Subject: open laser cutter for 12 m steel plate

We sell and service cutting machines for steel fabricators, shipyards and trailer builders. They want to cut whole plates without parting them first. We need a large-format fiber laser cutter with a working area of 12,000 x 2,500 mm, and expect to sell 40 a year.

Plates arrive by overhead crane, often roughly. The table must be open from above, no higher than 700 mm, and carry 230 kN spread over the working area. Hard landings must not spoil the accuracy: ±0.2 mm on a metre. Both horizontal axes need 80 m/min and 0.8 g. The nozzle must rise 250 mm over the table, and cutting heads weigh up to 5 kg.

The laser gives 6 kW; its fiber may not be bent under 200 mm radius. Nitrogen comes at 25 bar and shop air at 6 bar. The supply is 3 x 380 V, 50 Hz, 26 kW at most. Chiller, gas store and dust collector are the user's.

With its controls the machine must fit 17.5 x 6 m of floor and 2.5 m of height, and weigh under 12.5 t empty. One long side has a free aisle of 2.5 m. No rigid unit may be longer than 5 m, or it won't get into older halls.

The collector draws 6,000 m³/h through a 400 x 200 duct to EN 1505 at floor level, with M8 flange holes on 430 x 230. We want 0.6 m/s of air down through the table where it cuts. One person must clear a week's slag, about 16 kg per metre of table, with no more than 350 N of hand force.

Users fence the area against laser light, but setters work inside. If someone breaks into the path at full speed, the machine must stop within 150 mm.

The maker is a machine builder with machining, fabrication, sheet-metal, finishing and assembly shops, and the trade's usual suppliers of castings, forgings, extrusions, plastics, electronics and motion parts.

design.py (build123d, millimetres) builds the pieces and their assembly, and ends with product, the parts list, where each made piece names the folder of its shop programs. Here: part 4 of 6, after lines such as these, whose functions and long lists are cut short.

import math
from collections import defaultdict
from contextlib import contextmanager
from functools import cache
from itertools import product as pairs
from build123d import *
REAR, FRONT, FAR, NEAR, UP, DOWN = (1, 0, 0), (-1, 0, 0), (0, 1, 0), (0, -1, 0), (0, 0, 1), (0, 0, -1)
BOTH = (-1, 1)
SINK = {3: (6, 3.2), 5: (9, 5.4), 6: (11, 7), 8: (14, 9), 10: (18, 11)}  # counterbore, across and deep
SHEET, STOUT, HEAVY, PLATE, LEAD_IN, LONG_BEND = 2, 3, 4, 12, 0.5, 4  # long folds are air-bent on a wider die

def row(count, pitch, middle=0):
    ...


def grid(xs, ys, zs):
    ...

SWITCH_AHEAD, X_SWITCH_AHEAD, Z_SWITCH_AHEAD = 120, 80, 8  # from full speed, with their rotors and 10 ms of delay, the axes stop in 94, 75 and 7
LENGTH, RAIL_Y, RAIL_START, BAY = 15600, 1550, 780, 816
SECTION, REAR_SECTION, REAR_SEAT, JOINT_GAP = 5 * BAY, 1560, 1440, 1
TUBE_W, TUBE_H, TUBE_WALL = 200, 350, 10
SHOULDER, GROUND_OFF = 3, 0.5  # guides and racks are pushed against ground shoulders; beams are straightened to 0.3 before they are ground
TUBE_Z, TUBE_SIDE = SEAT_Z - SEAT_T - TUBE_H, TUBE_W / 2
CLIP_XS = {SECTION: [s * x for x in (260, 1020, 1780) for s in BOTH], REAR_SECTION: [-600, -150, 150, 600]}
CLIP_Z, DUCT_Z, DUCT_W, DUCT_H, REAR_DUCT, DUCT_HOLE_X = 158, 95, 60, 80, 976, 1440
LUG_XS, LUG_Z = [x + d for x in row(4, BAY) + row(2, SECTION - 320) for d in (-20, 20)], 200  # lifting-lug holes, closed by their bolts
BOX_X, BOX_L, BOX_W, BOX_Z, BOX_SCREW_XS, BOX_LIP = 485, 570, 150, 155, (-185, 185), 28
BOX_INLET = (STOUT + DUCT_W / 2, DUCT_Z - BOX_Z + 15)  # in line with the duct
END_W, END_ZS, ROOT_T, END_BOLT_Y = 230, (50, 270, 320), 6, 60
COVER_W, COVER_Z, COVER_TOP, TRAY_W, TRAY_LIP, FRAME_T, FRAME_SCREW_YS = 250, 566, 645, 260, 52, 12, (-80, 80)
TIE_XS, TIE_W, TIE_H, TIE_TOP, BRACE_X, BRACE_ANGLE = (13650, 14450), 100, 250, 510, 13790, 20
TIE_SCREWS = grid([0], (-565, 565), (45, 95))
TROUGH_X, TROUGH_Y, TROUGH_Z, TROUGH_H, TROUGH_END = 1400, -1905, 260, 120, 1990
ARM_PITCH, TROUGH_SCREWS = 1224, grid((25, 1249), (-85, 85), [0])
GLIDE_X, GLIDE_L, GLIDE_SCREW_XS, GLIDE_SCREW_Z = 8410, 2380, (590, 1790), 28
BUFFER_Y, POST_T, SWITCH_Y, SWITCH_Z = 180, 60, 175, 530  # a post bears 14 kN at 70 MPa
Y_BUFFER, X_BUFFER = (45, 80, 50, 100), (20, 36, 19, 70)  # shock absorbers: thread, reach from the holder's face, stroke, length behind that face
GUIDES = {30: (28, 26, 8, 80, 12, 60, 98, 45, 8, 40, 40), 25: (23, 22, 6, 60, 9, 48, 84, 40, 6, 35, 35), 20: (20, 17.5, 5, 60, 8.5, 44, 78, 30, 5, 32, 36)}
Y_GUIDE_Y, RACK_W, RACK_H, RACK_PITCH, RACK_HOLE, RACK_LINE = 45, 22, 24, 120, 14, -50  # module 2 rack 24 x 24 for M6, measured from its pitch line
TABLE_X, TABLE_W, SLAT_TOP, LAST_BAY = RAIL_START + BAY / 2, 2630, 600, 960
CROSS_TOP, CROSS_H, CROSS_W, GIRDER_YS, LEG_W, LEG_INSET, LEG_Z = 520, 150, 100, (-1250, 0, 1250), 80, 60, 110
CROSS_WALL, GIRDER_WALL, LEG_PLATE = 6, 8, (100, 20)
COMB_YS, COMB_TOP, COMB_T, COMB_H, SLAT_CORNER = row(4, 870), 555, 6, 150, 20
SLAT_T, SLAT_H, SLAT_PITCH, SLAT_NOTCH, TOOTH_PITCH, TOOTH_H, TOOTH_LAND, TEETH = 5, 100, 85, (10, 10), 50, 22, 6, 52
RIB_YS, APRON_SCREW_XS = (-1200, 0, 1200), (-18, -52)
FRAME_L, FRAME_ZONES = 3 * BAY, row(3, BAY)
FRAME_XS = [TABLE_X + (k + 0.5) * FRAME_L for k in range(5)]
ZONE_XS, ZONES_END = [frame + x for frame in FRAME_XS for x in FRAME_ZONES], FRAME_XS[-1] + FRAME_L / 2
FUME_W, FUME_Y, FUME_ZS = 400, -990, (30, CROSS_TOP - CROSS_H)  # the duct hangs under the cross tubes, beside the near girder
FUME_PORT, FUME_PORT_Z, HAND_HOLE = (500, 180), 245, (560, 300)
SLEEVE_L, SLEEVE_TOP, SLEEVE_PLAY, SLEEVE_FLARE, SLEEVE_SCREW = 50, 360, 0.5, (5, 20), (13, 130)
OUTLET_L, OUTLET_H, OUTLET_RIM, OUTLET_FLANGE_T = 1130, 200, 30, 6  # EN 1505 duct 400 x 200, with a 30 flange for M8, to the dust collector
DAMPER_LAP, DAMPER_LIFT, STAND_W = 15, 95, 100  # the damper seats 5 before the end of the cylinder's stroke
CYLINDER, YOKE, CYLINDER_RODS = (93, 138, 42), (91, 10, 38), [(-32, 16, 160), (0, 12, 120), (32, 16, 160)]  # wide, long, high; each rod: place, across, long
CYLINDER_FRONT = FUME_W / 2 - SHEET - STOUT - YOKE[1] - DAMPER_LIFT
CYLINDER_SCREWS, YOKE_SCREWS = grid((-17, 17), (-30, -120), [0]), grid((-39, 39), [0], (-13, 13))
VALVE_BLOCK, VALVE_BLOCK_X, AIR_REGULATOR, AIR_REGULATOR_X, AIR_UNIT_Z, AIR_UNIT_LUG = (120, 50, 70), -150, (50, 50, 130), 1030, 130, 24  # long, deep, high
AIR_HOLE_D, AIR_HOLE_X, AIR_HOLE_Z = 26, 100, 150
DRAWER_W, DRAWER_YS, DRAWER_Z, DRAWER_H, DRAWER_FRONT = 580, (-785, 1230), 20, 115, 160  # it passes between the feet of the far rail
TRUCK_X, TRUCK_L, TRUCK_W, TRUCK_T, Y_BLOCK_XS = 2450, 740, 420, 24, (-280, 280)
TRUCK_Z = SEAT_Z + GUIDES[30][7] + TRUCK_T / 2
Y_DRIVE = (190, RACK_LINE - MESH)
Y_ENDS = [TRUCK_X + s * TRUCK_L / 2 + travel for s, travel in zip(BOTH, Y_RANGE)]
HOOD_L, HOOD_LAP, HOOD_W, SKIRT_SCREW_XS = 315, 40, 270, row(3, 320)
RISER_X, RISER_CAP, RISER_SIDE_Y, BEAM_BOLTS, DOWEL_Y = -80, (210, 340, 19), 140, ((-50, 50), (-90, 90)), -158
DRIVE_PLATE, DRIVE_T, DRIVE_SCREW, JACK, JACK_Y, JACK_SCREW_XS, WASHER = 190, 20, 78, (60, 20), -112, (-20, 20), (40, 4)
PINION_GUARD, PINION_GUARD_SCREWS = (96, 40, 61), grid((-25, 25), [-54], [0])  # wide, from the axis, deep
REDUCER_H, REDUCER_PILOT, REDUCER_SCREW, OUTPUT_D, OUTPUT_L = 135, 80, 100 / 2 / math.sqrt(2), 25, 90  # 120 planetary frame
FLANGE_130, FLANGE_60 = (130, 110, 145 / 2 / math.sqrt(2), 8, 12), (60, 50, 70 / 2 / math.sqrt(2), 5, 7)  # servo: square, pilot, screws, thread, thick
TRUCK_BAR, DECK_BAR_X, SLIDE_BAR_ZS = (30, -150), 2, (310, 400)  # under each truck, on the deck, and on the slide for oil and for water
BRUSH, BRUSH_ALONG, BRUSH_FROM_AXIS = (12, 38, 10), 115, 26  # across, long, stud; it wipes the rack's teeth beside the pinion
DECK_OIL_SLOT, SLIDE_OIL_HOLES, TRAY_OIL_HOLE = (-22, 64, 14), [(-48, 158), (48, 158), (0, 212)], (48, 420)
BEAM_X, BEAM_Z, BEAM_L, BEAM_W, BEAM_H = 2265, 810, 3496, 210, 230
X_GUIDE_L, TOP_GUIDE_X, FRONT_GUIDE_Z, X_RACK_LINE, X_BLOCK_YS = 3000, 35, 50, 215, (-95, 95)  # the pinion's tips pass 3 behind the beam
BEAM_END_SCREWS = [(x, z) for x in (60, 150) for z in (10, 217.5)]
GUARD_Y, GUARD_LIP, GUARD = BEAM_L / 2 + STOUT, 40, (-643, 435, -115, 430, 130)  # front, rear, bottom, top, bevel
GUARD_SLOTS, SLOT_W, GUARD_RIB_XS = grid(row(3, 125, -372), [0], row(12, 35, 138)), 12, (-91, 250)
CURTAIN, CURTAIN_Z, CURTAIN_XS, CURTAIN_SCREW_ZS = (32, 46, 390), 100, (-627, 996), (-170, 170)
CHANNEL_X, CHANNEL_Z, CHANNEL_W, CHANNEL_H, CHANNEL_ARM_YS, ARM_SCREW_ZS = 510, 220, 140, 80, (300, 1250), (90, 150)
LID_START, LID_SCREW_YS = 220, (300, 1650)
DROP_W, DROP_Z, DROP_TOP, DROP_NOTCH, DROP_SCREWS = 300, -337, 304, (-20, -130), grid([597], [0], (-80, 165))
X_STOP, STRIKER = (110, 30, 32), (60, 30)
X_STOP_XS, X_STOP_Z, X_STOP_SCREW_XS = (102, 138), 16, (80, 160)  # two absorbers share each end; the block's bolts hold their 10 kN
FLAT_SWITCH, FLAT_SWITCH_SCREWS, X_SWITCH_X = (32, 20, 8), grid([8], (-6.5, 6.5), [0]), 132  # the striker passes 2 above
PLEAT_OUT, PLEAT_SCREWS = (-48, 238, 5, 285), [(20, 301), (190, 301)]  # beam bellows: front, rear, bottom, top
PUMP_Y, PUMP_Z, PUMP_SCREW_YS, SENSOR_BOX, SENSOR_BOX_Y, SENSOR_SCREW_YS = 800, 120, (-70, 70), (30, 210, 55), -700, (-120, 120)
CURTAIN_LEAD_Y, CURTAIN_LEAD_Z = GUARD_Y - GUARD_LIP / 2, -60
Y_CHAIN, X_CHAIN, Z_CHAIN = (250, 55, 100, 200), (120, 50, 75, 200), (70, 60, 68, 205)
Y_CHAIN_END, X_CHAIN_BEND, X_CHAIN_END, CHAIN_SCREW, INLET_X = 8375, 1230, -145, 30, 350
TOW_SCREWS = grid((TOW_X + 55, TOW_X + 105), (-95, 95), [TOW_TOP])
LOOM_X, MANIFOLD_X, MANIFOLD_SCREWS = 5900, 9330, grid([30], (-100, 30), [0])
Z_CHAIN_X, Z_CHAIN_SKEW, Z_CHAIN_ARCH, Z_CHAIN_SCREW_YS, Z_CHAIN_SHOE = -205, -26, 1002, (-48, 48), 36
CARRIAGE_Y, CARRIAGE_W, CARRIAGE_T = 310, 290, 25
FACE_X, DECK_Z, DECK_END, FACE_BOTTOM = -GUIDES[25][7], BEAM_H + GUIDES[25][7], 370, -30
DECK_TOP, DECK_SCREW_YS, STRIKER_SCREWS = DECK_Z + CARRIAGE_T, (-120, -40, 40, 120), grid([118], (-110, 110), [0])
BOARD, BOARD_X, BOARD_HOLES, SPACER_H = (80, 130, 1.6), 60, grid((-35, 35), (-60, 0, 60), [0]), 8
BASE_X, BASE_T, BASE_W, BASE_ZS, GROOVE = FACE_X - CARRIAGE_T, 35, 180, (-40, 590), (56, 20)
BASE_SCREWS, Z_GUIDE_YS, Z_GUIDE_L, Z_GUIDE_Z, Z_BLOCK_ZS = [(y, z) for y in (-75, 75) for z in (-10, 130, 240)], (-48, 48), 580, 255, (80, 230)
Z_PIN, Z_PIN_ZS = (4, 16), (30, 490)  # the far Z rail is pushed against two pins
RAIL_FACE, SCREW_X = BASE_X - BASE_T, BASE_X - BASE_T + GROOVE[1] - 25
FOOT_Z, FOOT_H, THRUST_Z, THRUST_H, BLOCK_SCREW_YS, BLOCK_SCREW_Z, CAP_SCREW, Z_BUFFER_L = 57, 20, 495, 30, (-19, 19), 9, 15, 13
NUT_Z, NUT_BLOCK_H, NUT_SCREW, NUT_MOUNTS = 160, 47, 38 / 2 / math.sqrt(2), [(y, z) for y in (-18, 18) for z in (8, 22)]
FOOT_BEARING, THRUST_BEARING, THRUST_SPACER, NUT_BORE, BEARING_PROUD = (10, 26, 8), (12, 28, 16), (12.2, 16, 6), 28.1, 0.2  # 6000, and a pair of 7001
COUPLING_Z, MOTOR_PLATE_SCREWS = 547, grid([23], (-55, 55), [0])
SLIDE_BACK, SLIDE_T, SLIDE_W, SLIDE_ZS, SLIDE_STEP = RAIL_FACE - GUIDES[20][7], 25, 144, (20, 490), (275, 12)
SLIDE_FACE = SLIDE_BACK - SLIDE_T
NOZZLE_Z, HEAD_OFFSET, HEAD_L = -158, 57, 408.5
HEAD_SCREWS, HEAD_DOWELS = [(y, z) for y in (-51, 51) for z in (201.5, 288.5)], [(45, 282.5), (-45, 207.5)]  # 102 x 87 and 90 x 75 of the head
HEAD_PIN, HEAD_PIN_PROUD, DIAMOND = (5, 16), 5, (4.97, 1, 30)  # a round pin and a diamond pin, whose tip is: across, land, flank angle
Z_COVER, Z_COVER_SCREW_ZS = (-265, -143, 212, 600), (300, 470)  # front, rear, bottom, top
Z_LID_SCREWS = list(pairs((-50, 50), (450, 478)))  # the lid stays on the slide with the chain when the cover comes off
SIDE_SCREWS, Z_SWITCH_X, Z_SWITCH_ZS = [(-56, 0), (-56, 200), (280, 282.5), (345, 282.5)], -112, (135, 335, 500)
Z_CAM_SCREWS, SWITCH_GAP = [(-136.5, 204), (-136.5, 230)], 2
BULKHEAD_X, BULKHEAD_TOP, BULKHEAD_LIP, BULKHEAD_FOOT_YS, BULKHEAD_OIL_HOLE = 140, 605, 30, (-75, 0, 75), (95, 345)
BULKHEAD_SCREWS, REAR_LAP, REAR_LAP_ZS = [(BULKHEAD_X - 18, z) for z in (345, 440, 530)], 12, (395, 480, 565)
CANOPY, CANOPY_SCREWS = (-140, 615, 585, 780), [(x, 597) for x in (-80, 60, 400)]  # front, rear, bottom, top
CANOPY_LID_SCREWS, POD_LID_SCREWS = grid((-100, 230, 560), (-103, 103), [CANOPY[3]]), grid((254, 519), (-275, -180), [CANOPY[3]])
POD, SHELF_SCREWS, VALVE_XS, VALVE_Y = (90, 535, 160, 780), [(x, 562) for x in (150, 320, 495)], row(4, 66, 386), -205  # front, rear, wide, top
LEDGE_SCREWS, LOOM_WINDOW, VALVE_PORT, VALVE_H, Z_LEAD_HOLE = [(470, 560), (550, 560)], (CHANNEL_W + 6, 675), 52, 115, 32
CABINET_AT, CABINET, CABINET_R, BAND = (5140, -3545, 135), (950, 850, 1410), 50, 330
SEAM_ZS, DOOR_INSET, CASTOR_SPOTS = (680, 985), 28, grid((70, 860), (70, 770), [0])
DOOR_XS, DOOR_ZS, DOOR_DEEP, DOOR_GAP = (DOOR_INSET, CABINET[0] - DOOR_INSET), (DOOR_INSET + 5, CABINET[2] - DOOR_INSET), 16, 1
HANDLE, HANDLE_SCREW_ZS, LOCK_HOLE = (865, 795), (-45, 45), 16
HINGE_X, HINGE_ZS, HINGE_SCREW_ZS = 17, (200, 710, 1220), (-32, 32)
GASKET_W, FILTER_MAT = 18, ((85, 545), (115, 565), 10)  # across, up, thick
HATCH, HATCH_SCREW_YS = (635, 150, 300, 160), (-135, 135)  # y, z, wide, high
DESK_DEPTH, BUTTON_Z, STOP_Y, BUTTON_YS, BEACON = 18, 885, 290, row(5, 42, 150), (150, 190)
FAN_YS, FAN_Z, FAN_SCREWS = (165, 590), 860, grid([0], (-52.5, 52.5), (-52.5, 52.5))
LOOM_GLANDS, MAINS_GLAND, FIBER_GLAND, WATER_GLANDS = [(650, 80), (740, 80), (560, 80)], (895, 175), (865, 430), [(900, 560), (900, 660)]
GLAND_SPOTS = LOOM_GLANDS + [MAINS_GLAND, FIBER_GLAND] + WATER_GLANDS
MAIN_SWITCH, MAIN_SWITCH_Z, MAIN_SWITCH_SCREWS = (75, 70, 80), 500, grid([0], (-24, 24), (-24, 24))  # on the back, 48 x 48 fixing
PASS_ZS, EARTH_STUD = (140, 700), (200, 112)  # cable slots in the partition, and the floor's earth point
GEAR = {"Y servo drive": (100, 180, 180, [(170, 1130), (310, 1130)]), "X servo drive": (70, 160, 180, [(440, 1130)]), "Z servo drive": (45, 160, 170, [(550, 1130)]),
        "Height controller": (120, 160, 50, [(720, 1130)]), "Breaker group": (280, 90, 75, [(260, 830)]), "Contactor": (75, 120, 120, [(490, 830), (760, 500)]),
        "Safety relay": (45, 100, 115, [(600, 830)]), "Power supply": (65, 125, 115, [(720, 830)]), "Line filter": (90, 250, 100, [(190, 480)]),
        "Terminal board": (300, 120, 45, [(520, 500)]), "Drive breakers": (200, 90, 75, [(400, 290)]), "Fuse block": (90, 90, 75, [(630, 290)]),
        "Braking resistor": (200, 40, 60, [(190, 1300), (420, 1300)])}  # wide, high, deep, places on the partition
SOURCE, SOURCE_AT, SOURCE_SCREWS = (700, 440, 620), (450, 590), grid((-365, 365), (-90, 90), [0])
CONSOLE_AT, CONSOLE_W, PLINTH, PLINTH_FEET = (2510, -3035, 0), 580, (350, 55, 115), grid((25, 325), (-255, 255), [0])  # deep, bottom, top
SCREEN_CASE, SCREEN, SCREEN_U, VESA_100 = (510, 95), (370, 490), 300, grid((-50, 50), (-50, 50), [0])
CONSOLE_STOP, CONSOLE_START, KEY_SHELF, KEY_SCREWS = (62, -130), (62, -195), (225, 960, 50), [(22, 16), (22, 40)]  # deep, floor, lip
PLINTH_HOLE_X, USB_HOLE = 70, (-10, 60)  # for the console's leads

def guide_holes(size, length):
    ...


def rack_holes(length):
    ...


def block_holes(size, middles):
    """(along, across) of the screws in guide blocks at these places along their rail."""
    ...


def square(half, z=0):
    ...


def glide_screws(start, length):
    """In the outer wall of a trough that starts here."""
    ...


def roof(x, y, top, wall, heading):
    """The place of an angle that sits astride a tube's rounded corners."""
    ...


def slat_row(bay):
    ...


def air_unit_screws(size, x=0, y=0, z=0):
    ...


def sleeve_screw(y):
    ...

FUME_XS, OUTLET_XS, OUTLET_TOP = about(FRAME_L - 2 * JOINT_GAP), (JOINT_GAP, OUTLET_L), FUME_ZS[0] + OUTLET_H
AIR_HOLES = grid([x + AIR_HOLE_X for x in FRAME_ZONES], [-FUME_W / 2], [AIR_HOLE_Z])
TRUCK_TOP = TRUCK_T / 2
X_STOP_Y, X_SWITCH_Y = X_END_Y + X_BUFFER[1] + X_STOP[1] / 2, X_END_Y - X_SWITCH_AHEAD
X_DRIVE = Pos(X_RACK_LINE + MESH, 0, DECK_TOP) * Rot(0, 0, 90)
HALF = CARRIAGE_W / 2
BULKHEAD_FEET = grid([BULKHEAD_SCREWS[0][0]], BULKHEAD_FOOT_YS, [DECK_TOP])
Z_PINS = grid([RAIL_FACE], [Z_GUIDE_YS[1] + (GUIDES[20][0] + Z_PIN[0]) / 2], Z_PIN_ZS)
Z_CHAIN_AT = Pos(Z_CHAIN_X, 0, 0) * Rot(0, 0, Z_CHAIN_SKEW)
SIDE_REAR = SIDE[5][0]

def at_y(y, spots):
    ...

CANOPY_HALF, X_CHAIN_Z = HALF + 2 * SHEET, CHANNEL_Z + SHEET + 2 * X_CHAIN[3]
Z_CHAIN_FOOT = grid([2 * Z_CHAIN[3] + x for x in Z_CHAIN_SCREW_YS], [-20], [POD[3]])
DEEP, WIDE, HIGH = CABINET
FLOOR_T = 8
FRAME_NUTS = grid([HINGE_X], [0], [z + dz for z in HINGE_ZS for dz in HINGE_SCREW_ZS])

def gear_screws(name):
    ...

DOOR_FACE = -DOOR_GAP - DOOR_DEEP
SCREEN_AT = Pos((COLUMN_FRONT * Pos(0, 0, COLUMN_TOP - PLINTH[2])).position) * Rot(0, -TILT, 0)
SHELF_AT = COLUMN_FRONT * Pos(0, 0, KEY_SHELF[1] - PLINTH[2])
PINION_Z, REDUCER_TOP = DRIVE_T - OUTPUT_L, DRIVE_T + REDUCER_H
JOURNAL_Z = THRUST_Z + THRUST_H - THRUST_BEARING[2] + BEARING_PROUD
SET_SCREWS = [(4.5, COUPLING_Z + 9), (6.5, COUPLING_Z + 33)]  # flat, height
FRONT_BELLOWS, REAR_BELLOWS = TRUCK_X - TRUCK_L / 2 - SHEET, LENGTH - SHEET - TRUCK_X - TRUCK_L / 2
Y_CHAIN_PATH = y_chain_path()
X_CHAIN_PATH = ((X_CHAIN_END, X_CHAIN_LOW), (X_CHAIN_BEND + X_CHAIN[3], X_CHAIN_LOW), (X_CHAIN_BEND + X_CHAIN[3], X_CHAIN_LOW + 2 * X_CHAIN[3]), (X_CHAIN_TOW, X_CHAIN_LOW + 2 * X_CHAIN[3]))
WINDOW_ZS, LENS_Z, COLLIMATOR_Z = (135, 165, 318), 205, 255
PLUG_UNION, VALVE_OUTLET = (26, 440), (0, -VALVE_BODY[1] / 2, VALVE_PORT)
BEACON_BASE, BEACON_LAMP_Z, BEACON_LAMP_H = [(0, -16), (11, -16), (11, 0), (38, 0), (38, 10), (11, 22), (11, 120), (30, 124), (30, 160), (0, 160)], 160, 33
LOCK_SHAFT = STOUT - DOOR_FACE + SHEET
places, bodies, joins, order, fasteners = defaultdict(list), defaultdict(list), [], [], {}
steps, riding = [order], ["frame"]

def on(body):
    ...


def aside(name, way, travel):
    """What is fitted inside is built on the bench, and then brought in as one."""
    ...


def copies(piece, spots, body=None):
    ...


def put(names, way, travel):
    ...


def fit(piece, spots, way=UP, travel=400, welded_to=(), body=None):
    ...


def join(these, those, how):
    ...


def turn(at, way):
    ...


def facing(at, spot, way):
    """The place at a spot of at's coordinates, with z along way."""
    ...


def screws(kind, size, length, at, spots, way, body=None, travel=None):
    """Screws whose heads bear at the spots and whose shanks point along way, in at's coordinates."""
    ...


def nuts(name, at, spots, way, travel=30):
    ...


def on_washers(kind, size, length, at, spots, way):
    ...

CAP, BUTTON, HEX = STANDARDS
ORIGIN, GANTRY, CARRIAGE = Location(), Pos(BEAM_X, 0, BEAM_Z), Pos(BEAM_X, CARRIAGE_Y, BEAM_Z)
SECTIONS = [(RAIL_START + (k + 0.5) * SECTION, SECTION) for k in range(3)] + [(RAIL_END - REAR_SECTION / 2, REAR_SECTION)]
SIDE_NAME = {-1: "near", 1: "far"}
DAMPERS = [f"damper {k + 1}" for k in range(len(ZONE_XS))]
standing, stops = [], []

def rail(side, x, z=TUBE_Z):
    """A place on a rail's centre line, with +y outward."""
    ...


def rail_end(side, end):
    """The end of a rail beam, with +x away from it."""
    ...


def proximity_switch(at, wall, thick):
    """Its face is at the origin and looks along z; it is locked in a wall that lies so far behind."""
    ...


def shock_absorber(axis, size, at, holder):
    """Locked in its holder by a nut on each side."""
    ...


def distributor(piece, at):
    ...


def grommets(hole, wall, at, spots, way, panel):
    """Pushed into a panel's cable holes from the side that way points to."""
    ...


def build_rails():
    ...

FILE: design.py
def dress_rails():
    for side, end in pairs(BOTH, BOTH):
        at, name, way = rail_end(side, end), "Front" if end < 0 else "Rear", (end, 0, 0)
        with aside(f"{SIDE_NAME[side]} {name.lower()} extension", way, 100):
            root = fit(name + " root", at * Pos(PLATE, 0, 0))
            cheeks = fit(name + " cheek", [at * Pos(PLATE + ROOT_T, y, TUBE_H) for y in row(2, END_W - 14)], way, 50, root)
            fit(name + " tray", at * Pos(PLATE + ROOT_T, 0, TUBE_H), UP, 50, cheeks)
        screws(CAP, 12, 20, at, grid([PLATE + ROOT_T], (-END_BOLT_Y, END_BOLT_Y), END_ZS[::2] if end < 0 else END_ZS[1:]), FRONT)
        shock_absorber("Y", Y_BUFFER, facing(ORIGIN, (Y_ENDS[end > 0] + end * Y_BUFFER[1], side * (RAIL_Y + BUFFER_Y), TRUCK_Z), (-end, 0, 0)), POST_T)
        if side < 0:
            proximity_switch(rail(side, Y_ENDS[end > 0] - end * SWITCH_AHEAD, SWITCH_Z + 47) * Pos(0, SWITCH_Y, 0), 47, HEAVY)
    for side in BOTH:
        wall, out, inward, clips = side * (RAIL_Y + TUBE_SIDE), (0, side, 0), (0, -side, 0), []
        screws(HEX, 10, 16, ORIGIN, grid([x + dx for x, _ in SECTIONS[:3] for dx in LUG_XS], [wall], [TUBE_Z + LUG_Z]), inward)
        for k, (x, length) in enumerate(SECTIONS):
            rear = length < SECTION
            xs = [x + dx for dx in CLIP_XS[length][:3 if rear else None]]
            with aside(f"{SIDE_NAME[side]} duct {k + 1}", out, 100):
                middle = rail(side, x - rear * (length - REAR_DUCT - 4) / 2) * Pos(0, TUBE_SIDE + STOUT + DUCT_W / 2, DUCT_Z)
                duct = fit("Rear duct" if rear else "Duct", middle)
                fit("Duct clip", [rail(side, clip) * Pos(0, TUBE_SIDE, CLIP_Z) for clip in xs], inward, 30, duct)
                if side < 0 and k < 2:
                    face = 1 - 2 * k
                    grommets(16, SHEET, middle, [(DUCT_HOLE_X, 0, face * DUCT_H / 2)], (0, 0, face), duct)
            clips += xs
        screws(BUTTON, 8, 16, ORIGIN, grid(clips, [wall + side * STOUT], [TUBE_Z + CLIP_Z]), inward)
        at = rail(side, SECTIONS[3][0] + BOX_X) * Pos(0, TUBE_SIDE, BOX_Z)
        with aside(f"{SIDE_NAME[side]} junction box", out, 200):
            ends = fit("Junction end", [at * Pos(x, 0, 0) for x in (-BOX_L / 2, BOX_L / 2 - SHEET)], inward, 200, fit("Junction box", at))
            if side < 0:
                grommets(26, SHEET, at, [(BOX_L / 2 - SHEET, *BOX_INLET)], FRONT, ends[1:])
        screws(BUTTON, 6, 12, at, grid(BOX_SCREW_XS, [SHEET], row(2, BOX_W + BOX_LIP)), NEAR)
    at = Pos(TIE_XS[1] + TIE_W / 2, 0, TIE_TOP - TIE_H / 2)
    fit("Tie cover", at, REAR, 100)
    screws(BUTTON, 6, 12, at * Pos(SHEET, 0, 0), TIE_SCREWS, FRONT)
    for k, name in enumerate(["Trough", "Trough", "Anchor trough", "Inlet trough", "Last trough"]):
        at = Pos(TROUGH_X + 2 * k * ARM_PITCH, TROUGH_Y, TROUGH_Z)
        fit(name, at, NEAR, 400)
        screws(BUTTON, 6, 12, at * Pos(0, 0, SHEET), TROUGH_SCREWS, DOWN)
    at = Pos(MANIFOLD_X, TROUGH_Y, TROUGH_Z + SHEET)
    fit("Manifold", at, UP, 130)
    screws(CAP, 5, 8, at * Pos(0, 0, 3), MANIFOLD_SCREWS, DOWN)
    fit("Glide deck", [Pos(GLIDE_X + k * GLIDE_L, TROUGH_Y, TROUGH_Z) for k in range(2)], UP, 130)
    screws(BUTTON, 5, 8, Pos(0, TROUGH_Y, TROUGH_Z), glide_screws(0, LENGTH), FAR)


def weld_zones(module, girders, crosses):
    """A table frame gets its length of the fume duct, and two walls for each zone."""
    middle = FRAME_XS[module]
    at = Pos(middle, FUME_Y, 0)
    with aside(f"duct length {module + 1}", DOWN, 400):
        duct = fit("Fume duct", at)
        fit("Cylinder stand", [at * Pos(x, 0, 0) for x in FRAME_ZONES], UP, 350, duct)
        top = fit("Fume duct top", at, UP, 30, duct)
        if middle == FRAME_XS[0]:
            fit("Fume duct cap", at * Pos(FUME_XS[0] - SHEET, 0, 0), FRONT, 30, duct + top)
        if middle == FRAME_XS[-1]:
            fit("Outlet cap", at * Pos(FUME_XS[1], 0, 0), REAR, 30, duct + top)
        fit("Fume sleeve", at * Pos(FRAME_L / 2, 0, 0), REAR, 30, duct)
    join(top, crosses[:-1] if middle == FRAME_XS[-1] else crosses, "weld")
    for end, wall in zip(BOTH, ("Front zone wall", "Rear zone wall")):
        walls = fit(wall, [Pos(middle + x, 0, 0) * Rot(0, 0, 90 - 90 * end) for x in FRAME_ZONES], welded_to=duct + girders[1:])
        steps[-1][-1] = {"put": walls, "path": [[-100 * end, 0, 0], [0, 0, -400]]}
    if middle == FRAME_XS[-1]:
        fit("End shelf", Pos(ZONES_END, 0, FUME_ZS[1]), FAR, TABLE_W, girders)
    return duct


def air_unit(piece, size, at, x):
    """Screwed to the outer wall of the duct at this place."""
    at *= Pos(x, -FUME_W / 2, AIR_UNIT_Z)
    fit(piece, at, NEAR, 120)
    screws(BUTTON, 5, 10, at, air_unit_screws(size, y=-STOUT), FAR)


def fit_dampers(module, duct):
    """Each cylinder goes in through a hand hole, with its damper on it."""
    at = Pos(FRAME_XS[module], FUME_Y, 0)
    for x, name in zip(FRAME_ZONES, DAMPERS[len(FRAME_ZONES) * module:]):
        front = at * Pos(x, CYLINDER_FRONT, FUME_PORT_Z)
        yoke = front * Pos(0, DAMPER_LIFT + YOKE[1], 0)
        with aside(f"{name} on its cylinder", UP, 450):
            put(copies("Damper cylinder", front) + copies("Damper rod", yoke, name), UP, 0)
            fit("Zone damper", yoke, FAR, 20, body=name)
            screws(BUTTON, 6, 12, yoke * Pos(0, STOUT, 0), YOKE_SCREWS, NEAR, name)
        steps[-1][-1] = {"put": steps[-1][-1]["put"], "path": [[0, -60, 0], [0, 0, 450]]}
        screws(CAP, 5, 50, front * Pos(0, 0, CYLINDER[2] / 2), CYLINDER_SCREWS, DOWN)
    grommets(AIR_HOLE_D, SHEET, at, AIR_HOLES, NEAR, duct)
    air_unit("Valve block", VALVE_BLOCK, at, VALVE_BLOCK_X)


def close_zones():
    """The outlet slides into the last sleeve from behind, the shields are laid on the duct, and the drawers go in under the far rail."""
    at = Pos(ZONES_END, FUME_Y, 0)
    with aside("fume outlet", REAR, OUTLET_L + 100):
        duct = fit("Outlet duct", at)
        top = fit("Outlet top", at, UP, 30, duct)
        fit("Outlet flange", at * Pos(OUTLET_L, 0, OUTLET_TOP - OUTLET_H / 2), REAR, 30, duct + top)
        air_unit("Air regulator", AIR_REGULATOR, at, AIR_REGULATOR_X)
    for s in BOTH:
        screws(BUTTON, 5, 8, at, sleeve_screw(s * ((FUME_W + SLEEVE_PLAY) / 2 + SHEET)), (0, -s, 0))
    for k, shield in enumerate(fit("Duct shield", [Pos(x, FUME_Y, 0) for x in ZONE_XS], UP, 260)):
        join([shield], [f"Fume duct top-{k // len(FRAME_ZONES) + 1}"], "rests")
    for k, drawer in enumerate(fit("Slag drawer", [Pos(x, 0, DRAWER_Z) for x in ZONE_XS], FAR, TABLE_W), 1):
        join([drawer], [f"Front zone wall-{k}", f"Rear zone wall-{k}"], "rests")


def build_table():
    bays, cross_z, slats, roofs, behind = [BAY] * 14 + [LAST_BAY], CROSS_TOP - CROSS_H / 2, [], [], []
    for module in range(5):
        own = bays[3 * module:3 * module + 3]
        lines = [TABLE_X + 3 * module * BAY + sum(own[:k]) for k in range(4)]
        legs = grid((lines[0] + LEG_INSET, lines[3] - LEG_INSET), GIRDER_YS, [LEG_Z])
        with aside(f"table frame {module + 1}", UP, 700):
            girders = fit("Last girder" if own[2] > BAY else "Girder", [Pos(lines[0], y, cross_z - CROSS_H) for y in GIRDER_YS])
            ends = fit("End cross tube", [Pos(lines[0] + CROSS_W / 4, 0, cross_z), Pos(lines[3] - CROSS_W / 4, 0, cross_z)], UP, 50, girders)
            crosses = ends[:1] + fit("Cross tube", [Pos(x, 0, cross_z) for x in lines[1:3]], UP, 50, girders) + ends[1:]
            for k, bay in enumerate(own):
                combs = fit("Last comb" if bay > BAY else "Comb", [Pos(lines[k] + bay / 2, y, COMB_TOP) for y in COMB_YS], UP, 150, crosses[k:k + 2])
                slats += [(lines[k] + bay / 2 + x, combs) for x in slat_row(bay)]
                roofs.append(("Girder shield", roof(lines[k] + BAY / 2, 0, CROSS_TOP - CROSS_H, GIRDER_WALL, 0), girders[1:2]))
                if module or k:
                    roofs.append(("Ridge", roof(lines[k], 0, CROSS_TOP, CROSS_WALL, 90), crosses[k:k + 1] + behind * (k == 0)))
            behind = ends[1:]
            posts = fit("Leg", [Pos(leg) for leg in legs], DOWN, 50)
            plates = fit("Leg plate", [Pos(leg) for leg in legs], DOWN, 50)
            joins.extend([post, other, "weld"] for k, post in enumerate(posts) for other in (girders[k % 3], plates[k]))
            if module == 0:
                fit("Panel rib", [Pos(TABLE_X, y, SLAT_TOP) for y in RIB_YS], FRONT, 50, ends[:1])
            fit_dampers(module, weld_zones(module, girders, crosses))
            nuts("Nut M20", Pos(0, 0, -20), legs, DOWN)
            standing.extend(fit("Table foot", [Pos(x, y, 0) for x, y, _ in legs], DOWN, 80))
    close_zones()
    for piece in ("Girder shield", "Ridge"):
        own = [(at, tubes) for name, at, tubes in roofs if name == piece]
        for name, (_, tubes) in zip(fit(piece, [at for at, _ in own], UP, 260), own):
            join([name], tubes, "rests")
    names = fit("Slat", [Location(Plane(origin=(x - SLAT_T / 2, 0, SLAT_TOP - SLAT_H), x_dir=FAR, z_dir=REAR)) for x, _ in slats], UP, 120)
    joins.extend([name, comb, "rests"] for name, (_, combs) in zip(names, slats) for comb in combs)
    fit("Front panel", Pos(TABLE_X, 0, SLAT_TOP), FRONT, 300)
    screws(BUTTON, 6, 12, Pos(TABLE_X, 0, SLAT_TOP), grid(APRON_SCREW_XS, RIB_YS, [0]), DOWN)


def rack_drive(axis, name, at, thick, plugs=0):
    """Servo, reducer and pinion on a slotted plate; a jack screw sets the mesh."""
    pinion, rotor = f"{name} pinion", f"{name} rotor"
    with aside(f"{name} drive", UP, 120):
        put(copies("Reducer case", at) + copies("Reducer output", at, pinion) + copies("Reducer input", at, rotor), UP, 0)
        fit("Reducer plate", at, DOWN, 120)
        screws(CAP, 10, 25, at, square(REDUCER_SCREW, SINK[10][1]), UP)
        fit("Pinion", at, DOWN, 50, body=pinion)
        fit("Pinion washer", at * Pos(0, 0, PINION_Z - 4), DOWN, 20, body=pinion)
        screws(CAP, 10, 25, at, [(0, 0, PINION_Z - 4)], UP, pinion)
    on_washers(CAP, 10, 40, at, square(DRIVE_SCREW, DRIVE_T), DOWN)
    fit("Jack block", at * Pos(0, JACK_Y, 0), UP, 30)
    screws(CAP, 6, 35, at, grid(JACK_SCREW_XS, [JACK_Y], [20]), DOWN)
    with aside(f"{name} jack screw", turn(at, NEAR), 40):
        screws(CAP, 8, 40, at, [(0, -DRIVE_PLATE / 2 - 40, 10)], FAR)
        fit("Nut M8", facing(at, (0, JACK_Y - JACK[1] / 2, 10), NEAR), turn(at, FAR), 40)
    top = at * Pos(0, 0, REDUCER_TOP)
    put(copies(f"{axis} motor", top * Rot(0, 0, plugs)) + copies(f"{axis} motor rotor", top, rotor), UP, 80)
    screws(CAP, 8, 25, top, square(FLANGE_130[2], FLANGE_130[4]), DOWN)
    steps[-1].append({"put": copies("Pinion guard", at * Pos(0, 0, -thick)), "path": [[round(v, 4) for v in turn(at, (0, -60, 0))], [0, 0, -300]]})
    screws(BUTTON, 5, 10, at * Pos(0, 0, -thick - SHEET), PINION_GUARD_SCREWS, UP)
    rack_drives.append((axis, name, riding[-1], at))


rack_drives = []


def truck(side, x=0, y=0, z=TRUCK_Z + TRUCK_TOP):
    return rail(side, TRUCK_X + x, z) * Pos(0, y, 0)


def build_gantry():
    top, front = Location(Plane(origin=(TOP_GUIDE_X, 0, BEAM_H), x_dir=FAR, z_dir=UP)), Location(Plane(origin=(0, 0, FRONT_GUIDE_Z), x_dir=FAR, z_dir=FRONT))
    with aside("bridge", UP, 300):
        beam = fit("Crossbeam", GANTRY)
        for at in (GANTRY * top, GANTRY * front):
            fit("X rail", at, turn(at, UP), 50)
            screws(CAP, 6, 25, at, grid(guide_holes(25, X_GUIDE_L), [0], [GUIDES[25][1] - GUIDES[25][4]]), DOWN)
        at = GANTRY * Pos(X_RACK_LINE, 0, BEAM_H) * Rot(0, 0, 90)
        fit("X rack", at, UP, 50)
        screws(CAP, 6, 30, at, grid(rack_holes(X_GUIDE_L), [RACK_HOLE], [RACK_H - SINK[6][1]]), DOWN)
        join(fit("Beam dowel", [truck(side, RISER_X, DOWEL_Y, BEAM_Z - 15) for side in BOTH], DOWN, 40), beam, "press")
        for side in BOTH:
            with aside(f"{SIDE_NAME[side]} truck", DOWN, 50):
                plate = fit(f"{SIDE_NAME[side].title()} truck plate", Pos(TRUCK_X, side * RAIL_Y, TRUCK_Z))
                cheeks = fit("Riser side", [truck(side, RISER_X, s * RISER_SIDE_Y) for s in BOTH], UP, 50, plate)
                rib = fit("Riser rib", truck(side, RISER_X), UP, 200, plate + cheeks)
                fit("Riser cap", truck(side, RISER_X, 0, BEAM_Z), UP, 50, cheeks + rib)
            screws(CAP, 12, 35, truck(side, RISER_X, 0, BEAM_Z), grid(*BEAM_BOLTS, [-RISER_CAP[2]]), UP)
            distributor("Oil distributor", truck(side, *TRUCK_BAR, TRUCK_Z - TRUCK_TOP) * Rot(0, 180, 0))
            nuts("Oil brush", truck(side, Y_DRIVE[0] - BRUSH_ALONG, Y_DRIVE[1] + BRUSH_FROM_AXIS), [(0, 0, -TRUCK_T)], DOWN)
    for side in BOTH:
        on_washers(CAP, 8, 35, truck(side), [(x, Y_GUIDE_Y + y, 0) for x, y in block_holes(30, Y_BLOCK_XS)], DOWN)
        rack_drive("Y", SIDE_NAME[side], truck(side, *Y_DRIVE), TRUCK_T, 90 * side)
        at = truck(side, 0, TRUCK_W / 2, TRUCK_Z)
        fit("Truck skirt", at, (0, side, 0), 80)
        screws(BUTTON, 6, 12, at, grid(SKIRT_SCREW_XS, [STOUT], [0]), NEAR)
    fit("X block", [CARRIAGE * guide * Pos(y, 0, 0) for guide in (top, front) for y in X_BLOCK_YS], FAR, 1700, body="carriage")
    for end in BOTH:
        at = GANTRY * Pos(0, end * X_STOP_Y, BEAM_H)
        with aside(f"{SIDE_NAME[end]} X stop", UP, 60):
            fit("X stop block", at)
            for x in X_STOP_XS:
                shock_absorber("X", X_BUFFER, facing(at, (x, -end * X_STOP[1] / 2, X_STOP_Z), (0, -end, 0)), X_STOP[1])
        screws(HEX, 10, 50, at, grid(X_STOP_SCREW_XS, [0], [X_STOP[2]]), DOWN)
        at = GANTRY * Pos(X_SWITCH_X, end * X_SWITCH_Y, BEAM_H)
        fit("Flat switch", at, UP, 40)
        screws(CAP, 3, 10, at * Pos(0, 0, FLAT_SWITCH[2] - SINK[3][1]), FLAT_SWITCH_SCREWS, DOWN)
    at = GANTRY * Pos(BEAM_W, PUMP_Y, PUMP_Z)
    fit("Oil pump", at, REAR, 50)
    screws(CAP, 6, 16, at, grid([3], PUMP_SCREW_YS, [0]), FRONT)
    at = GANTRY * Pos(BEAM_W, SENSOR_BOX_Y, PUMP_Z)
    fit("Sensor box", at, REAR, 50)
    screws(CAP, 6, 16, at, grid([3], SENSOR_SCREW_YS, [0]), FRONT)

def build_carriage():
    with aside("deck", UP, 60):
        fit("Carriage deck", CARRIAGE)
        fit("X striker", CARRIAGE * Pos(0, 0, DECK_Z), DOWN, 40)
        screws(CAP, 6, 30, CARRIAGE * Pos(0, 0, DECK_TOP - SINK[6][1]), STRIKER_SCREWS, DOWN)
        nuts("Oil brush", CARRIAGE * X_DRIVE, [(BRUSH_ALONG, BRUSH_FROM_AXIS, -CARRIAGE_T)], DOWN)
    screws(CAP, 6, 25, CARRIAGE, [(TOP_GUIDE_X + x, y, DECK_TOP - SINK[6][1]) for y, x in block_holes(25, X_BLOCK_YS)], DOWN)
    fit("Carriage face", CARRIAGE, FRONT, 60)
    screws(CAP, 6, 25, CARRIAGE, [(BASE_X + SINK[6][1], y, FRONT_GUIDE_Z + z) for y, z in block_holes(25, X_BLOCK_YS)], REAR)
    screws(CAP, 8, 35, CARRIAGE, grid([BASE_X + SINK[8][1]], DECK_SCREW_YS, [DECK_Z + CARRIAGE_T / 2]), REAR)
    rack_drive("X", "X", CARRIAGE * X_DRIVE, CARRIAGE_T)
    at = CARRIAGE * Pos(BOARD_X, 0, DECK_TOP)
    fit("Board spacer", [at * Pos(spot) for spot in BOARD_HOLES], UP, 20)
    fit("Junction board", at * Pos(0, 0, SPACER_H), UP, 40)
    screws(CAP, 3, 16, at * Pos(0, 0, SPACER_H + BOARD[2]), BOARD_HOLES, DOWN)
    distributor("Oil distributor", CARRIAGE * Pos(DECK_BAR_X, 0, DECK_TOP) * Rot(0, 0, 90))
    with aside("bulkhead", UP, 330):
        grommets(26, STOUT, CARRIAGE, [(BULKHEAD_X, *BULKHEAD_OIL_HOLE)], FRONT, fit("Bulkhead", CARRIAGE))
    screws(CAP, 6, 16, CARRIAGE * Pos(0, 0, STOUT), BULKHEAD_FEET, DOWN)
    base = fit("Z base", CARRIAGE, FRONT, 60)
    join(nuts("Rail pin", CARRIAGE * Pos(Z_PIN[1] - SHOULDER, 0, 0), Z_PINS, FRONT), base, "press")
    screws(CAP, 8, 40, CARRIAGE, [(RAIL_FACE + SINK[8][1], y, z) for y, z in BASE_SCREWS], REAR)
    for y in Z_GUIDE_YS:
        guide = lambda z: CARRIAGE * Location(Plane(origin=(RAIL_FACE, y, z), x_dir=UP, z_dir=FRONT))
        fit("Z rail", guide(Z_GUIDE_Z), FRONT, 30)
        screws(CAP, 5, 20, guide(Z_GUIDE_Z), grid(guide_holes(20, Z_GUIDE_L), [0], [GUIDES[20][1] - GUIDES[20][4]]), DOWN)
        fit("Z block", [guide(z) for z in Z_BLOCK_ZS], UP, 600, body="slide")
    axis = CARRIAGE * Pos(SCREW_X, 0, 0)
    high = lambda z: axis * Pos(0, 0, z)
    with aside("ball screw", FRONT, 80):
        put(copies("Ball screw", axis, "Z screw") + copies("Ball nut", high(NUT_Z), "slide"), UP, 0)
        fit("Nut block", high(NUT_Z), DOWN, 160, body="slide")
        screws(CAP, 5, 20, high(NUT_Z), square(NUT_SCREW, NUT_BLOCK_H + 10), DOWN, "slide")
        upper, lower = fit("Z buffer", high(THRUST_Z - Z_BUFFER_L), UP, 100), fit("Z buffer", high(FOOT_Z + FOOT_H), DOWN, 50)
        join(fit("Thrust block", high(THRUST_Z), UP, 100), upper, "glue")
        put(copies("Thrust inner ring", high(JOURNAL_Z), "Z screw") + copies("Thrust outer ring", high(JOURNAL_Z)), UP, 70)
        rim = high(JOURNAL_Z + THRUST_BEARING[2])
        fit("Bearing cap", rim, UP, 50)
        screws(CAP, 3, 10, rim, square(CAP_SCREW, HEAVY), DOWN)
        fit("Bearing spacer", rim, UP, 50, body="Z screw")
        fit("Bearing locknut", rim * Pos(0, 0, THRUST_SPACER[2]), UP, 50, body="Z screw")
        ring = high(FOOT_Z + FOOT_H - 0.5 - FOOT_BEARING[2])
        inner = copies("Foot inner ring", ring, "Z screw")
        put(inner + copies("Foot outer ring", ring), DOWN, 20)
        join(inner, ["Ball screw-1"], "press")
        join(fit("Foot block", high(FOOT_Z), DOWN, 40), lower, "glue")
    screws(CAP, 5, 50, axis, grid([SINK[5][1] - 21], BLOCK_SCREW_YS, (FOOT_Z + BLOCK_SCREW_Z, THRUST_Z + BLOCK_SCREW_Z)), REAR)
    fit("Coupling", axis, UP, 60, body="Z screw")
    fit("Z motor plate", high(BASE_ZS[1]), UP, 30)
    screws(CAP, 6, 25, high(BASE_ZS[1] + PLATE), MOTOR_PLATE_SCREWS, DOWN)
    top = high(BASE_ZS[1] + PLATE)
    put(copies("Z motor", top * Rot(0, 0, 90)) + copies("Z motor rotor", top, "Z screw"), UP, 50)
    screws(CAP, 5, 16, top, square(FLANGE_60[2], FLANGE_60[4]), DOWN)
    fit("Set screw", [facing(axis, (-flat - 8, 0, z), FRONT) for flat, z in SET_SCREWS], FRONT, 20, body="Z screw")


HEAD, Z_SWITCH_FACE = CARRIAGE * Pos(SLIDE_FACE - HEAD_OFFSET, 0, NOZZLE_Z), -SLIDE_W / 2 - STOUT - SWITCH_GAP


def build_slide():
    slide = fit("Z slide", CARRIAGE, FRONT, 50)
    sunk = SLIDE_FACE + SINK[5][1]
    screws(CAP, 5, 25, CARRIAGE, [(sunk, guide + y, z) for z, y in block_holes(20, Z_BLOCK_ZS) for guide in Z_GUIDE_YS], REAR)
    screws(CAP, 5, 30, CARRIAGE, [(sunk, y, NUT_Z + z) for y, z in NUT_MOUNTS], REAR)
    fit("Z cam", CARRIAGE * Pos(0, -SLIDE_W / 2, 0), NEAR, 120)
    screws(BUTTON, 4, 10, CARRIAGE, at_y(-SLIDE_W / 2 - STOUT, Z_CAM_SCREWS), FAR)
    upper, lower = (Vector(HEAD_OFFSET - HEAD_PIN_PROUD, y, z) for y, z in HEAD_DOWELS)
    join(fit("Head dowel", facing(HEAD, upper, REAR), FRONT, 20), slide, "press")
    join(fit("Head diamond pin", HEAD * Location(Plane(origin=lower, x_dir=upper - lower, z_dir=REAR)), FRONT, 20), slide, "press")  # relieved toward the round pin
    parts = [copies(name, HEAD) for name in ("Head body", "Head cone", "Ceramic ring", "Nozzle", "Fiber socket")]
    parts += [copies("Protective window", [HEAD * Pos(0, 0, z) for z in WINDOW_ZS]), copies("Focus lens", HEAD * Pos(0, 0, LENS_Z)), copies("Collimator", HEAD * Pos(0, 0, COLLIMATOR_Z), "collimator")]
    put(sum(parts, []), FRONT, 40)
    screws(CAP, 6, 20, HEAD, [(HEAD_OFFSET - 6, y, z) for y, z in HEAD_SCREWS], REAR)
    for piece, z in zip(("Oil distributor", "Water block"), SLIDE_BAR_ZS):
        distributor(piece, CARRIAGE * Location(Plane(origin=(SLIDE_FACE, 0, z), x_dir=FAR, z_dir=FRONT)))
    fit("Z cover lid", CARRIAGE, FRONT, 150)
    screws(CAP, 4, 12, CARRIAGE, [(SLIDE_FACE - STOUT, y, z) for y, z in Z_LID_SCREWS], REAR)
    join(fit("Fiber plug", HEAD, UP, 100), ["Fiber socket-1"], "clamp")
    fit("Z cover", CARRIAGE, FRONT, 150)
    for side in BOTH:
        screws(BUTTON, 4, 10, CARRIAGE, grid([SLIDE_FACE + 6], [side * (SLIDE_W / 2 + SHEET)], Z_COVER_SCREW_ZS), (0, -side, 0))


def cover_carriage():
    wall = HALF + SHEET
    with aside("far side", FAR, 170):
        fit("Side strip", CARRIAGE * Pos(0, wall, 0), FAR, 20, fit("Far side", CARRIAGE * Pos(0, wall, 0)))
    with aside("near side", NEAR, 170):
        near = fit("Near side", CARRIAGE * Pos(0, -wall, 0))
        fit("Switch strip", CARRIAGE * Pos(0, -wall - SHEET, 0), NEAR, 20, near)
        grommets(9, SHEET, CARRIAGE, grid([Z_SWITCH_X + Z_LEAD_HOLE], [-wall], Z_SWITCH_ZS), NEAR, near)
        for z in Z_SWITCH_ZS:
            proximity_switch(facing(CARRIAGE, (Z_SWITCH_X, Z_SWITCH_FACE, z), FAR), HALF + Z_SWITCH_FACE, 2 * SHEET)
    for side in BOTH:
        screws(BUTTON, 5, 10, CARRIAGE, at_y(side * wall, SIDE_SCREWS + BULKHEAD_SCREWS), (0, -side, 0))
    screws(BUTTON, 5, 8, CARRIAGE, grid([SIDE_REAR], [0], REAR_LAP_ZS), FRONT)
    fit("Valve shelf", CARRIAGE, NEAR, 50)
    screws(BUTTON, 5, 8, CARRIAGE, [(x, -wall - SHEET, z) for x, z in SHELF_SCREWS], FAR)
    valves = [CARRIAGE * Pos(x, VALVE_Y, CANOPY[2]) for x in VALVE_XS]
    put(copies("Gas regulator", valves[0]) + copies("Gas valve", valves[1:]), UP, 50)
    screws(CAP, 4, 8, CARRIAGE, grid(VALVE_XS, row(2, 70, VALVE_Y), [CANOPY[2] + STOUT]), DOWN)
    fit("Check valve", [valve * Pos(VALVE_OUTLET) * Rot(90, 0, 0) for valve in valves[1:]], NEAR, 20)
    fit("Chain ledge", CARRIAGE, FAR, 50)
    screws(BUTTON, 5, 8, CARRIAGE, [(x, wall + STOUT, z) for x, z in LEDGE_SCREWS], NEAR)
    with aside("canopy", UP, 220):
        fit("Valve pod", CARRIAGE, NEAR, 30, fit("Canopy", CARRIAGE))
    for side in BOTH:
        screws(BUTTON, 4, 8, CARRIAGE, [(x, side * CANOPY_HALF, z) for x, z in CANOPY_SCREWS], (0, -side, 0))
    at = CARRIAGE * Z_CHAIN_AT
    put(copies("Z chain", at) + copies("Z chain end", at, "slide"), UP, 200)
    screws(BUTTON, 5, 8, at * Pos(0, 0, STOUT), Z_CHAIN_FOOT, DOWN)
    screws(BUTTON, 5, 10, at, grid([0], Z_CHAIN_SCREW_YS, [Z_COVER[3] + STOUT]), DOWN, "slide")
    for lid, spots in (("Canopy lid", CANOPY_LID_SCREWS), ("Pod lid", POD_LID_SCREWS)):  # once the lines are pulled in and joined
        fit(lid, CARRIAGE, UP, 30)
        screws(BUTTON, 4, 8, CARRIAGE * Pos(0, 0, SHEET), spots, DOWN)


def anchor_chain(at, end, size, thick, body):
    x, z = end[0], end[1] - size[1] / 2
    with on(body):
        screws(CAP, 6, 16, at, grid([x], row(2, 2 * CHAIN_SCREW), [z + 4]), DOWN)
        nuts("Lock nut M6", at, grid([x], row(2, 2 * CHAIN_SCREW), [z - thick]), DOWN, 14)


def chain_tray(side, travel):
    with aside(f"{SIDE_NAME[side]} chain tray", REAR, travel):
        tray = fit("Chain tray", GANTRY * Pos(CHANNEL_X, 0, CHANNEL_Z) * Rot(0, 0, 90 - 90 * side))
        fit("Tray arm", [GANTRY * Pos(0, side * y, 0) for y in CHANNEL_ARM_YS], DOWN, 50, tray)
        if side < 0:
            drop = GANTRY * Pos(0, -GUARD_Y, 0)
            front = fit("Drop front", drop, NEAR, 50, tray)
            back = fit("Drop back", drop, REAR, 160, front)
            fit("Tow arm", Pos(0, TROUGH_Y, 0), DOWN, 80, front + back)
            fit("Drop gusset", drop, FRONT, 30, back)
            grommets(16, SHEET, GANTRY, [(CHANNEL_X + TRAY_OIL_HOLE[0], -TRAY_OIL_HOLE[1], CHANNEL_Z)], DOWN, tray)
    screws(CAP, 8, 16, GANTRY, grid([BEAM_W + HEAVY], [side * y + 22 for y in CHANNEL_ARM_YS], ARM_SCREW_ZS), FRONT)


def guard_gantry():
    chain_tray(1, 600)
    for side, end in pairs(BOTH, BOTH):
        at = Pos(TRUCK_X + end * TRUCK_L / 2, side * RAIL_Y, 0) * Rot(0, 0, 90 - 90 * end)
        fit("Pleated bellows Y " + ("front" if end < 0 else "rear"), at, UP, 110, body="frame")
        screws(BUTTON, 5, 10, at, grid([(FRONT_BELLOWS if end < 0 else REAR_BELLOWS) + SHEET], FRAME_SCREW_YS, [COVER_TOP - 12]), FRONT, "frame")
        at *= Pos(0, 0, TRUCK_Z + TRUCK_TOP + SHEET)
        fit("Truck hood", at, UP, 70)
        screws(CAP, 6, 16, at, grid([-HOOD_LAP / 2], FRAME_SCREW_YS, [SHEET]), DOWN)
    for side in BOTH:
        name, out, inward = SIDE_NAME[side], (0, side, 0), (0, -side, 0)
        wall = CARRIAGE_Y + side * (HALF + SHEET)
        fit(f"Pleated bellows X {name}", GANTRY * Pos(0, wall if side > 0 else -BEAM_L / 2, 0) * Rot(0, 0, 90), UP, 300)
        screws(BUTTON, 4, 8, GANTRY, [(x, wall + side * STOUT, z) for x, z in PLEAT_SCREWS], inward, "carriage")
        at = GANTRY * Pos(0, side * GUARD_Y, 0)
        with aside(f"{name} guard", out, 80):
            guard = fit(f"{name.title()} guard", at)
            for x in GUARD_RIB_XS:
                rib = at * Pos(x, -side * GUARD_LIP / 2, 0)
                grommets(18, HEAVY, rib, [(0, 0, CURTAIN_LEAD_Z)], FRONT, fit("Guard rib", rib, inward, 60, guard))
            fit(f"{name.title()} wing", at, REAR, 40, guard)
            fit("Light curtain", [at * Pos(x, -side * (STOUT + CURTAIN[1] / 2), CURTAIN_Z) * Rot(0, 0, 90 - 90 * side) for x in CURTAIN_XS], inward, 60)
            screws(BUTTON, 5, 10, at, grid(CURTAIN_XS, [0], [CURTAIN_Z + z for z in CURTAIN_SCREW_ZS]), inward)
        screws(BUTTON, 8, 16, at, [(x, 0, z) for x, z in BEAM_END_SCREWS], inward)
        screws(BUTTON, 4, 12, at, at_y(0, PLEAT_SCREWS), inward)
        nuts("Lock nut M4", at, at_y(-side * 2 * STOUT, PLEAT_SCREWS), inward, 10)
    chain_tray(-1, 120)
    screws(BUTTON, 5, 8, GANTRY * Pos(0, -GUARD_Y - SHEET, 0), DROP_SCREWS, FAR)
    at = GANTRY * Pos(CHANNEL_X, 0, CHANNEL_Z) * Rot(0, 0, 180)
    fit("Tray lid", at, UP, 40)
    for s in BOTH:
        screws(BUTTON, 4, 8, at, grid([s * (CHANNEL_W / 2 + SHEET)], LID_SCREW_YS, [CHANNEL_H - 12]), (-s, 0, 0))
    at = GANTRY * Pos(CHANNEL_X, 0, 0) * Rot(0, 0, 90)
    steps[-1].append({"put": copies("X chain run", at) + copies("X chain bend", at, "carriage"), "in_place": "threaded"})
    anchor_chain(at, X_CHAIN_PATH[0], X_CHAIN, SHEET, "gantry")
    anchor_chain(at, X_CHAIN_PATH[-1], X_CHAIN, STOUT, "carriage")
    at = Pos(0, TROUGH_Y, 0)
    steps[-1].append({"put": copies("Y chain run", at, "frame") + copies("Y chain bend", at), "path": [[-110, 0, 0], [0, 0, 6], [-Y_CHAIN_END, 0, 0]]})  # in at the trough's front end
    anchor_chain(at, Y_CHAIN_PATH[0], Y_CHAIN, SHEET, "frame")
    screws(CAP, 6, 16, at * Pos(0, 0, STOUT), TOW_SCREWS, DOWN)


def panel_part(piece, at, spots, way):
    """Parts for 22.5 mm holes, locked by their ring nuts."""
    fit(piece, [facing(at, spot, way) for spot in spots], turn(at, way), 60)
    back = tuple(-v for v in way)
    nuts("Ring nut", at * Pos(Vector(back) * SHEET), spots, back, 46)


def build_cabinet():
    at = Pos(CABINET_AT)
    with aside("cabinet", UP, 200):
        floor = fit("Cabinet floor", at)
        near, far = fit("Band frame", at, UP, 30, floor), fit("Main frame", at * Pos(0, WIDE - STOUT, 0), UP, 30, floor)
        middle = fit("Partition", at * Pos(0, BAND - 1, 0), UP, 30, floor)
        for name, walls in (("Band front", near), ("Button panel", near), ("Lower front", far), ("Middle front", far)):
            fit(name, at, FRONT, 30, walls + middle)
        for name, walls in (("Band", near), ("Main", far)):
            fit(name + " back", at * Pos(DEEP - SHEET, 0, 0), REAR, 30, walls + middle)
            fit(name + " crown", at, UP, 450, walls + middle)
        standing.extend(fit("Castor", [Pos(CABINET_AT[0] + x, CABINET_AT[1] + y, 0) for x, y, _ in CASTOR_SPOTS], DOWN, 30))
        for s in (0, 1):
            nuts("Nut M12", at * Pos(0, 0, FLOOR_T), CASTOR_SPOTS[s::2], UP, 90)
        fit("Cable gland", [facing(at, (*spot, 0), DOWN) for spot in GLAND_SPOTS], DOWN, 40)
        for spots in (GLAND_SPOTS[:4], GLAND_SPOTS[4:]):
            steps[-1].append({"put": copies("Gland nut", [at * Pos(*spot, FLOOR_T) for spot in spots]), "path": [[0, 0, 90], [-150, 0, 0]]})
        screws(HEX, 8, 12, at, [(*EARTH_STUD, FLOOR_T)], DOWN, travel=90)
        switch = at * Pos(DEEP - SHEET, MAINS_GLAND[1], MAIN_SWITCH_Z)
        fit("Main switch", switch, FRONT, 90)
        fit("Switch handle", switch, REAR, 30)
        screws(BUTTON, 4, 16, switch * Pos(SHEET + HEAVY, 0, 0), MAIN_SWITCH_SCREWS, FRONT)
        panel_part("Stop button", at, [(-DESK_DEPTH, STOP_Y, BUTTON_Z)], FRONT)
        panel_part("Push button", at, grid([-DESK_DEPTH], BUTTON_YS, [BUTTON_Z]), FRONT)
        lamp = at * Pos(*BEACON, HIGH)
        put(copies("Beacon base", lamp) + [copies(colour + " lamp", lamp * Pos(0, 0, BEACON_LAMP_Z + k * BEACON_LAMP_H))[0] for k, colour in enumerate(("Green", "Yellow", "Red"))], UP, 30)
        nuts("Ring nut", lamp, [(0, 0, -SHEET)], DOWN)
        for y in FAN_YS:
            fit("Fan", at * Pos(DEEP - SHEET, y, FAN_Z), FRONT, 70)
        screws(BUTTON, 4, 10, at, [(DEEP, fan + y, FAN_Z + z) for fan in FAN_YS for _, y, z in FAN_SCREWS], FRONT)
        source = at * Pos(*SOURCE_AT, FLOOR_T)
        steps[-1].append({"put": copies("Laser source", source), "path": [[0, 0, 70], [0, 600, 0]]})
        screws(CAP, 8, 12, source * Pos(0, 0, HEAVY), SOURCE_SCREWS, DOWN, travel=90)
        put([copy for name in GEAR for copy in copies(name, [at * Pos(x, BAND - 1, z) for x, z in GEAR[name][3]])], NEAR, 400)
        screws(CAP, 5, 8, at, [(x + u, BAND - 1 - SHEET, z + v) for name in GEAR for x, z in GEAR[name][3] for u, v in gear_screws(name)], FAR)
        fit("Hatch", at * Pos(-SHEET, *HATCH[:2]), FRONT, 20)
        screws(BUTTON, 5, 8, at * Pos(-SHEET, *HATCH[:2]), grid([0], HATCH_SCREW_YS, [0]), REAR)
        for side in BOTH:
            hang_door(side, at * Pos(0, WIDE * (side > 0), 0))


def hang_door(side, wall):
    """The doors are drawn shut and locked"""
    out, inward, belt = (0, side, 0), (0, -side, 0), SHEET * (side < 0)
    spot = lambda x, y, z: wall * Pos(x, -side * y, z) * Rot(90 + 90 * side, 0, 0)
    with aside(f"{SIDE_NAME[side]} door", out, 60):
        door = fit("Vent door" if side < 0 else "Far vent door", wall)
        if belt:
            fit("Middle door", wall, out, 20, door)
        fit("Door hinge", [spot(HINGE_X, 0, z) for z in HINGE_ZS], FRONT, 20, door)
        join(fit("Door gasket", spot(DEEP / 2, DOOR_FACE + SHEET, sum(DOOR_ZS) / 2), inward, 30), door, "glue")
        join(fit("Filter mat", spot(sum(FILTER_MAT[0]) / 2, DOOR_FACE + SHEET, sum(FILTER_MAT[1]) / 2), inward, 30), door, "glue")
        grip = spot(HANDLE[0], DOOR_FACE - belt, HANDLE[1])
        fit("Door handle", grip, out, 40)
        screws(BUTTON, 5, 10, grip, grid([0], [SHEET + belt], HANDLE_SCREW_ZS), NEAR)
        fit("Door cam", grip * Pos(0, LOCK_SHAFT, 0), inward, 20)
        screws(BUTTON, 5, 10, grip, [(0, LOCK_SHAFT + HEAVY, 0)], NEAR)
    steps[-1][-1] = {"put": steps[-1][-1]["put"], "path": [[-20, 0, 0], [0, side * 60, 0]]}  # the tongue goes behind the frame first
    screws(BUTTON, 5, 10, wall, [(x, side * STOUT, z) for x, _, z in FRAME_NUTS], inward)


def by_screen_opening(*moves):
    """The piece that was fitted last comes in through the screen's opening, and then by the reverse of these moves."""
    steps[-1][-1] = {"put": steps[-1][-1]["put"], "path": [list(turn(SCREEN_AT, move)) for move in (*moves, (0, 0, 120))]}


def build_console():
    at = Pos(CONSOLE_AT)
    head, shelf_at, slope = at * SCREEN_AT, at * SHELF_AT, turn(SCREEN_AT, UP)
    with aside("console", UP, 200):
        plinth = fit("Plinth", at)
        under = at * Pos(0, 0, PLINTH[2] - HEAVY)
        fit("Foot plate", under, DOWN, 80, plinth)
        front = fit("Column front", at, UP, 30, plinth)
        back = fit("Column back", at, REAR, 30, plinth + front)
        case = fit("Screen case", head, UP, 30, front + back)
        fit("Screen back", head * Pos(0, 0, -SCREEN_CASE[1]), turn(SCREEN_AT, DOWN), 20, case)
        grommets(40, HEAVY, at, [(PLINTH_HOLE_X, 0, PLINTH[2] - HEAVY)], DOWN, plinth)
        grommets(16, SHEET, shelf_at, [(0, *USB_HOLE)], FRONT, front)
        grommets(40, SHEET, head, [(SHEET, 0, -SCREEN_CASE[1] / 2)], REAR, case)
        by_screen_opening((SCREEN_U, 0, 0))
        nuts("Nut M8", under * Pos(0, 0, -PLATE), PLINTH_FEET, DOWN, 60)
        standing.extend(fit("Console foot", [at * Pos(spot) for spot in PLINTH_FEET], DOWN, 80))
        for button, spot in (("Stop button", CONSOLE_STOP), ("Start button", CONSOLE_START)):
            panel_part(button, head, [(*spot, 0)], UP)
            by_screen_opening((0, 0, -46), (150, 0, 0))
        fit("Panel PC", head * Pos(SCREEN_U, 0, 0), slope, 120)
        screws(BUTTON, 4, 10, head * Pos(SCREEN_U, 0, -SCREEN_CASE[1]), VESA_100, UP)
        shelf = fit("Key shelf", shelf_at, turn(shelf_at, FRONT), 60)
        for s in BOTH:
            screws(BUTTON, 5, 8, shelf_at, at_y(s * (CONSOLE_W / 2 + SHEET), KEY_SCREWS), (0, -s, 0))
    join(fit("Keyboard", shelf_at * Pos(-125, 80, SHEET), UP, 60) + fit("Mouse", shelf_at * Pos(-125, -200, SHEET), UP, 60), shelf, "rests")


def build_machine():
    build_rails()
    dress_rails()
    build_table()
    with on("gantry"):
        build_gantry()
        with on("carriage"):
            build_carriage()
            with on("slide"):
                build_slide()
            cover_carriage()
        guard_gantry()
    build_cabinet()
    build_console()


# ==== Cables, hoses and fiber
POWER, SIGNAL, CONTROL, EARTH, FIBER, GAS, WATER, OIL = "orange rubber", "green rubber", "black rubber", "#9acd32 rubber", "yellow rubber", "white rubber", "blue rubber", "clear"
LANE, FLOOR_LANE, UNDER_TRAY, PANEL_LANE, CONSOLE_LEAD_X = 13, 25, CHANNEL_Z - 21, EARTH_STUD[1], 4200
Y_COLUMNS, X_COLUMNS, Z_LANE, OIL_LANE, FIBER_LANE = 9, 7, 12, 12, 13
FIBER_BEND = 200  # the least; in the chains, shelves keep the fiber in the outer layer


def leg(body, at, *corners):
    """Corners (x, y, z), or (x, y, z, bend radius), in at's coordinates."""
    return [(body, (at * Pos(*corner[:3])).position, *corner[3:]) for corner in corners]


def cable(d, finish, *legs):
    """A line through the corners of its legs; bends have a radius of four diameters, or the fiber's least, unless one is given."""
    corners, through, usual = sum(legs, []), [], FIBER_BEND if finish == FIBER else 4 * d
    ways = [(b[1] - a[1]).normalized() for a, b in zip(corners, corners[1:])]
    for (body, point, *radius), before, after in zip(corners, ways[:1] + ways, ways + ways[-1:]):
        setback = (radius or [usual])[0] * (after - before).length / (after + before).length
        setback = max(setback, 8) if setback > 1e-6 else 0
        for spot, way in ((point - before * setback, before), (point + after * setback, after)):
            if not through or (spot - Vector(through[-1][1])).length > 2:
                through.append([body, [round(v, 2) for v in spot], [round(v, 4) for v in way]])
    return {"d": d, "finish": finish, "through": through}


def lane(k, columns):
    """Across and up, for lines laid in two layers."""
    return (k // 2 - (columns - 1) / 2) * LANE, (0.5 - k % 2) * LANE


def inside_cabinet(*corners):
    return leg("frame", Pos(CABINET_AT), *corners)


def port(name, u=0, v=0, copy=0, y=PANEL_LANE):
    """Out of a device's terminal strip, into the room in front of the panel."""
    x, z = GEAR[name][3][copy]
    return inside_cabinet((x + u, BAND - 1 - GEAR[name][2], z + v), (x + u, y, z + v))
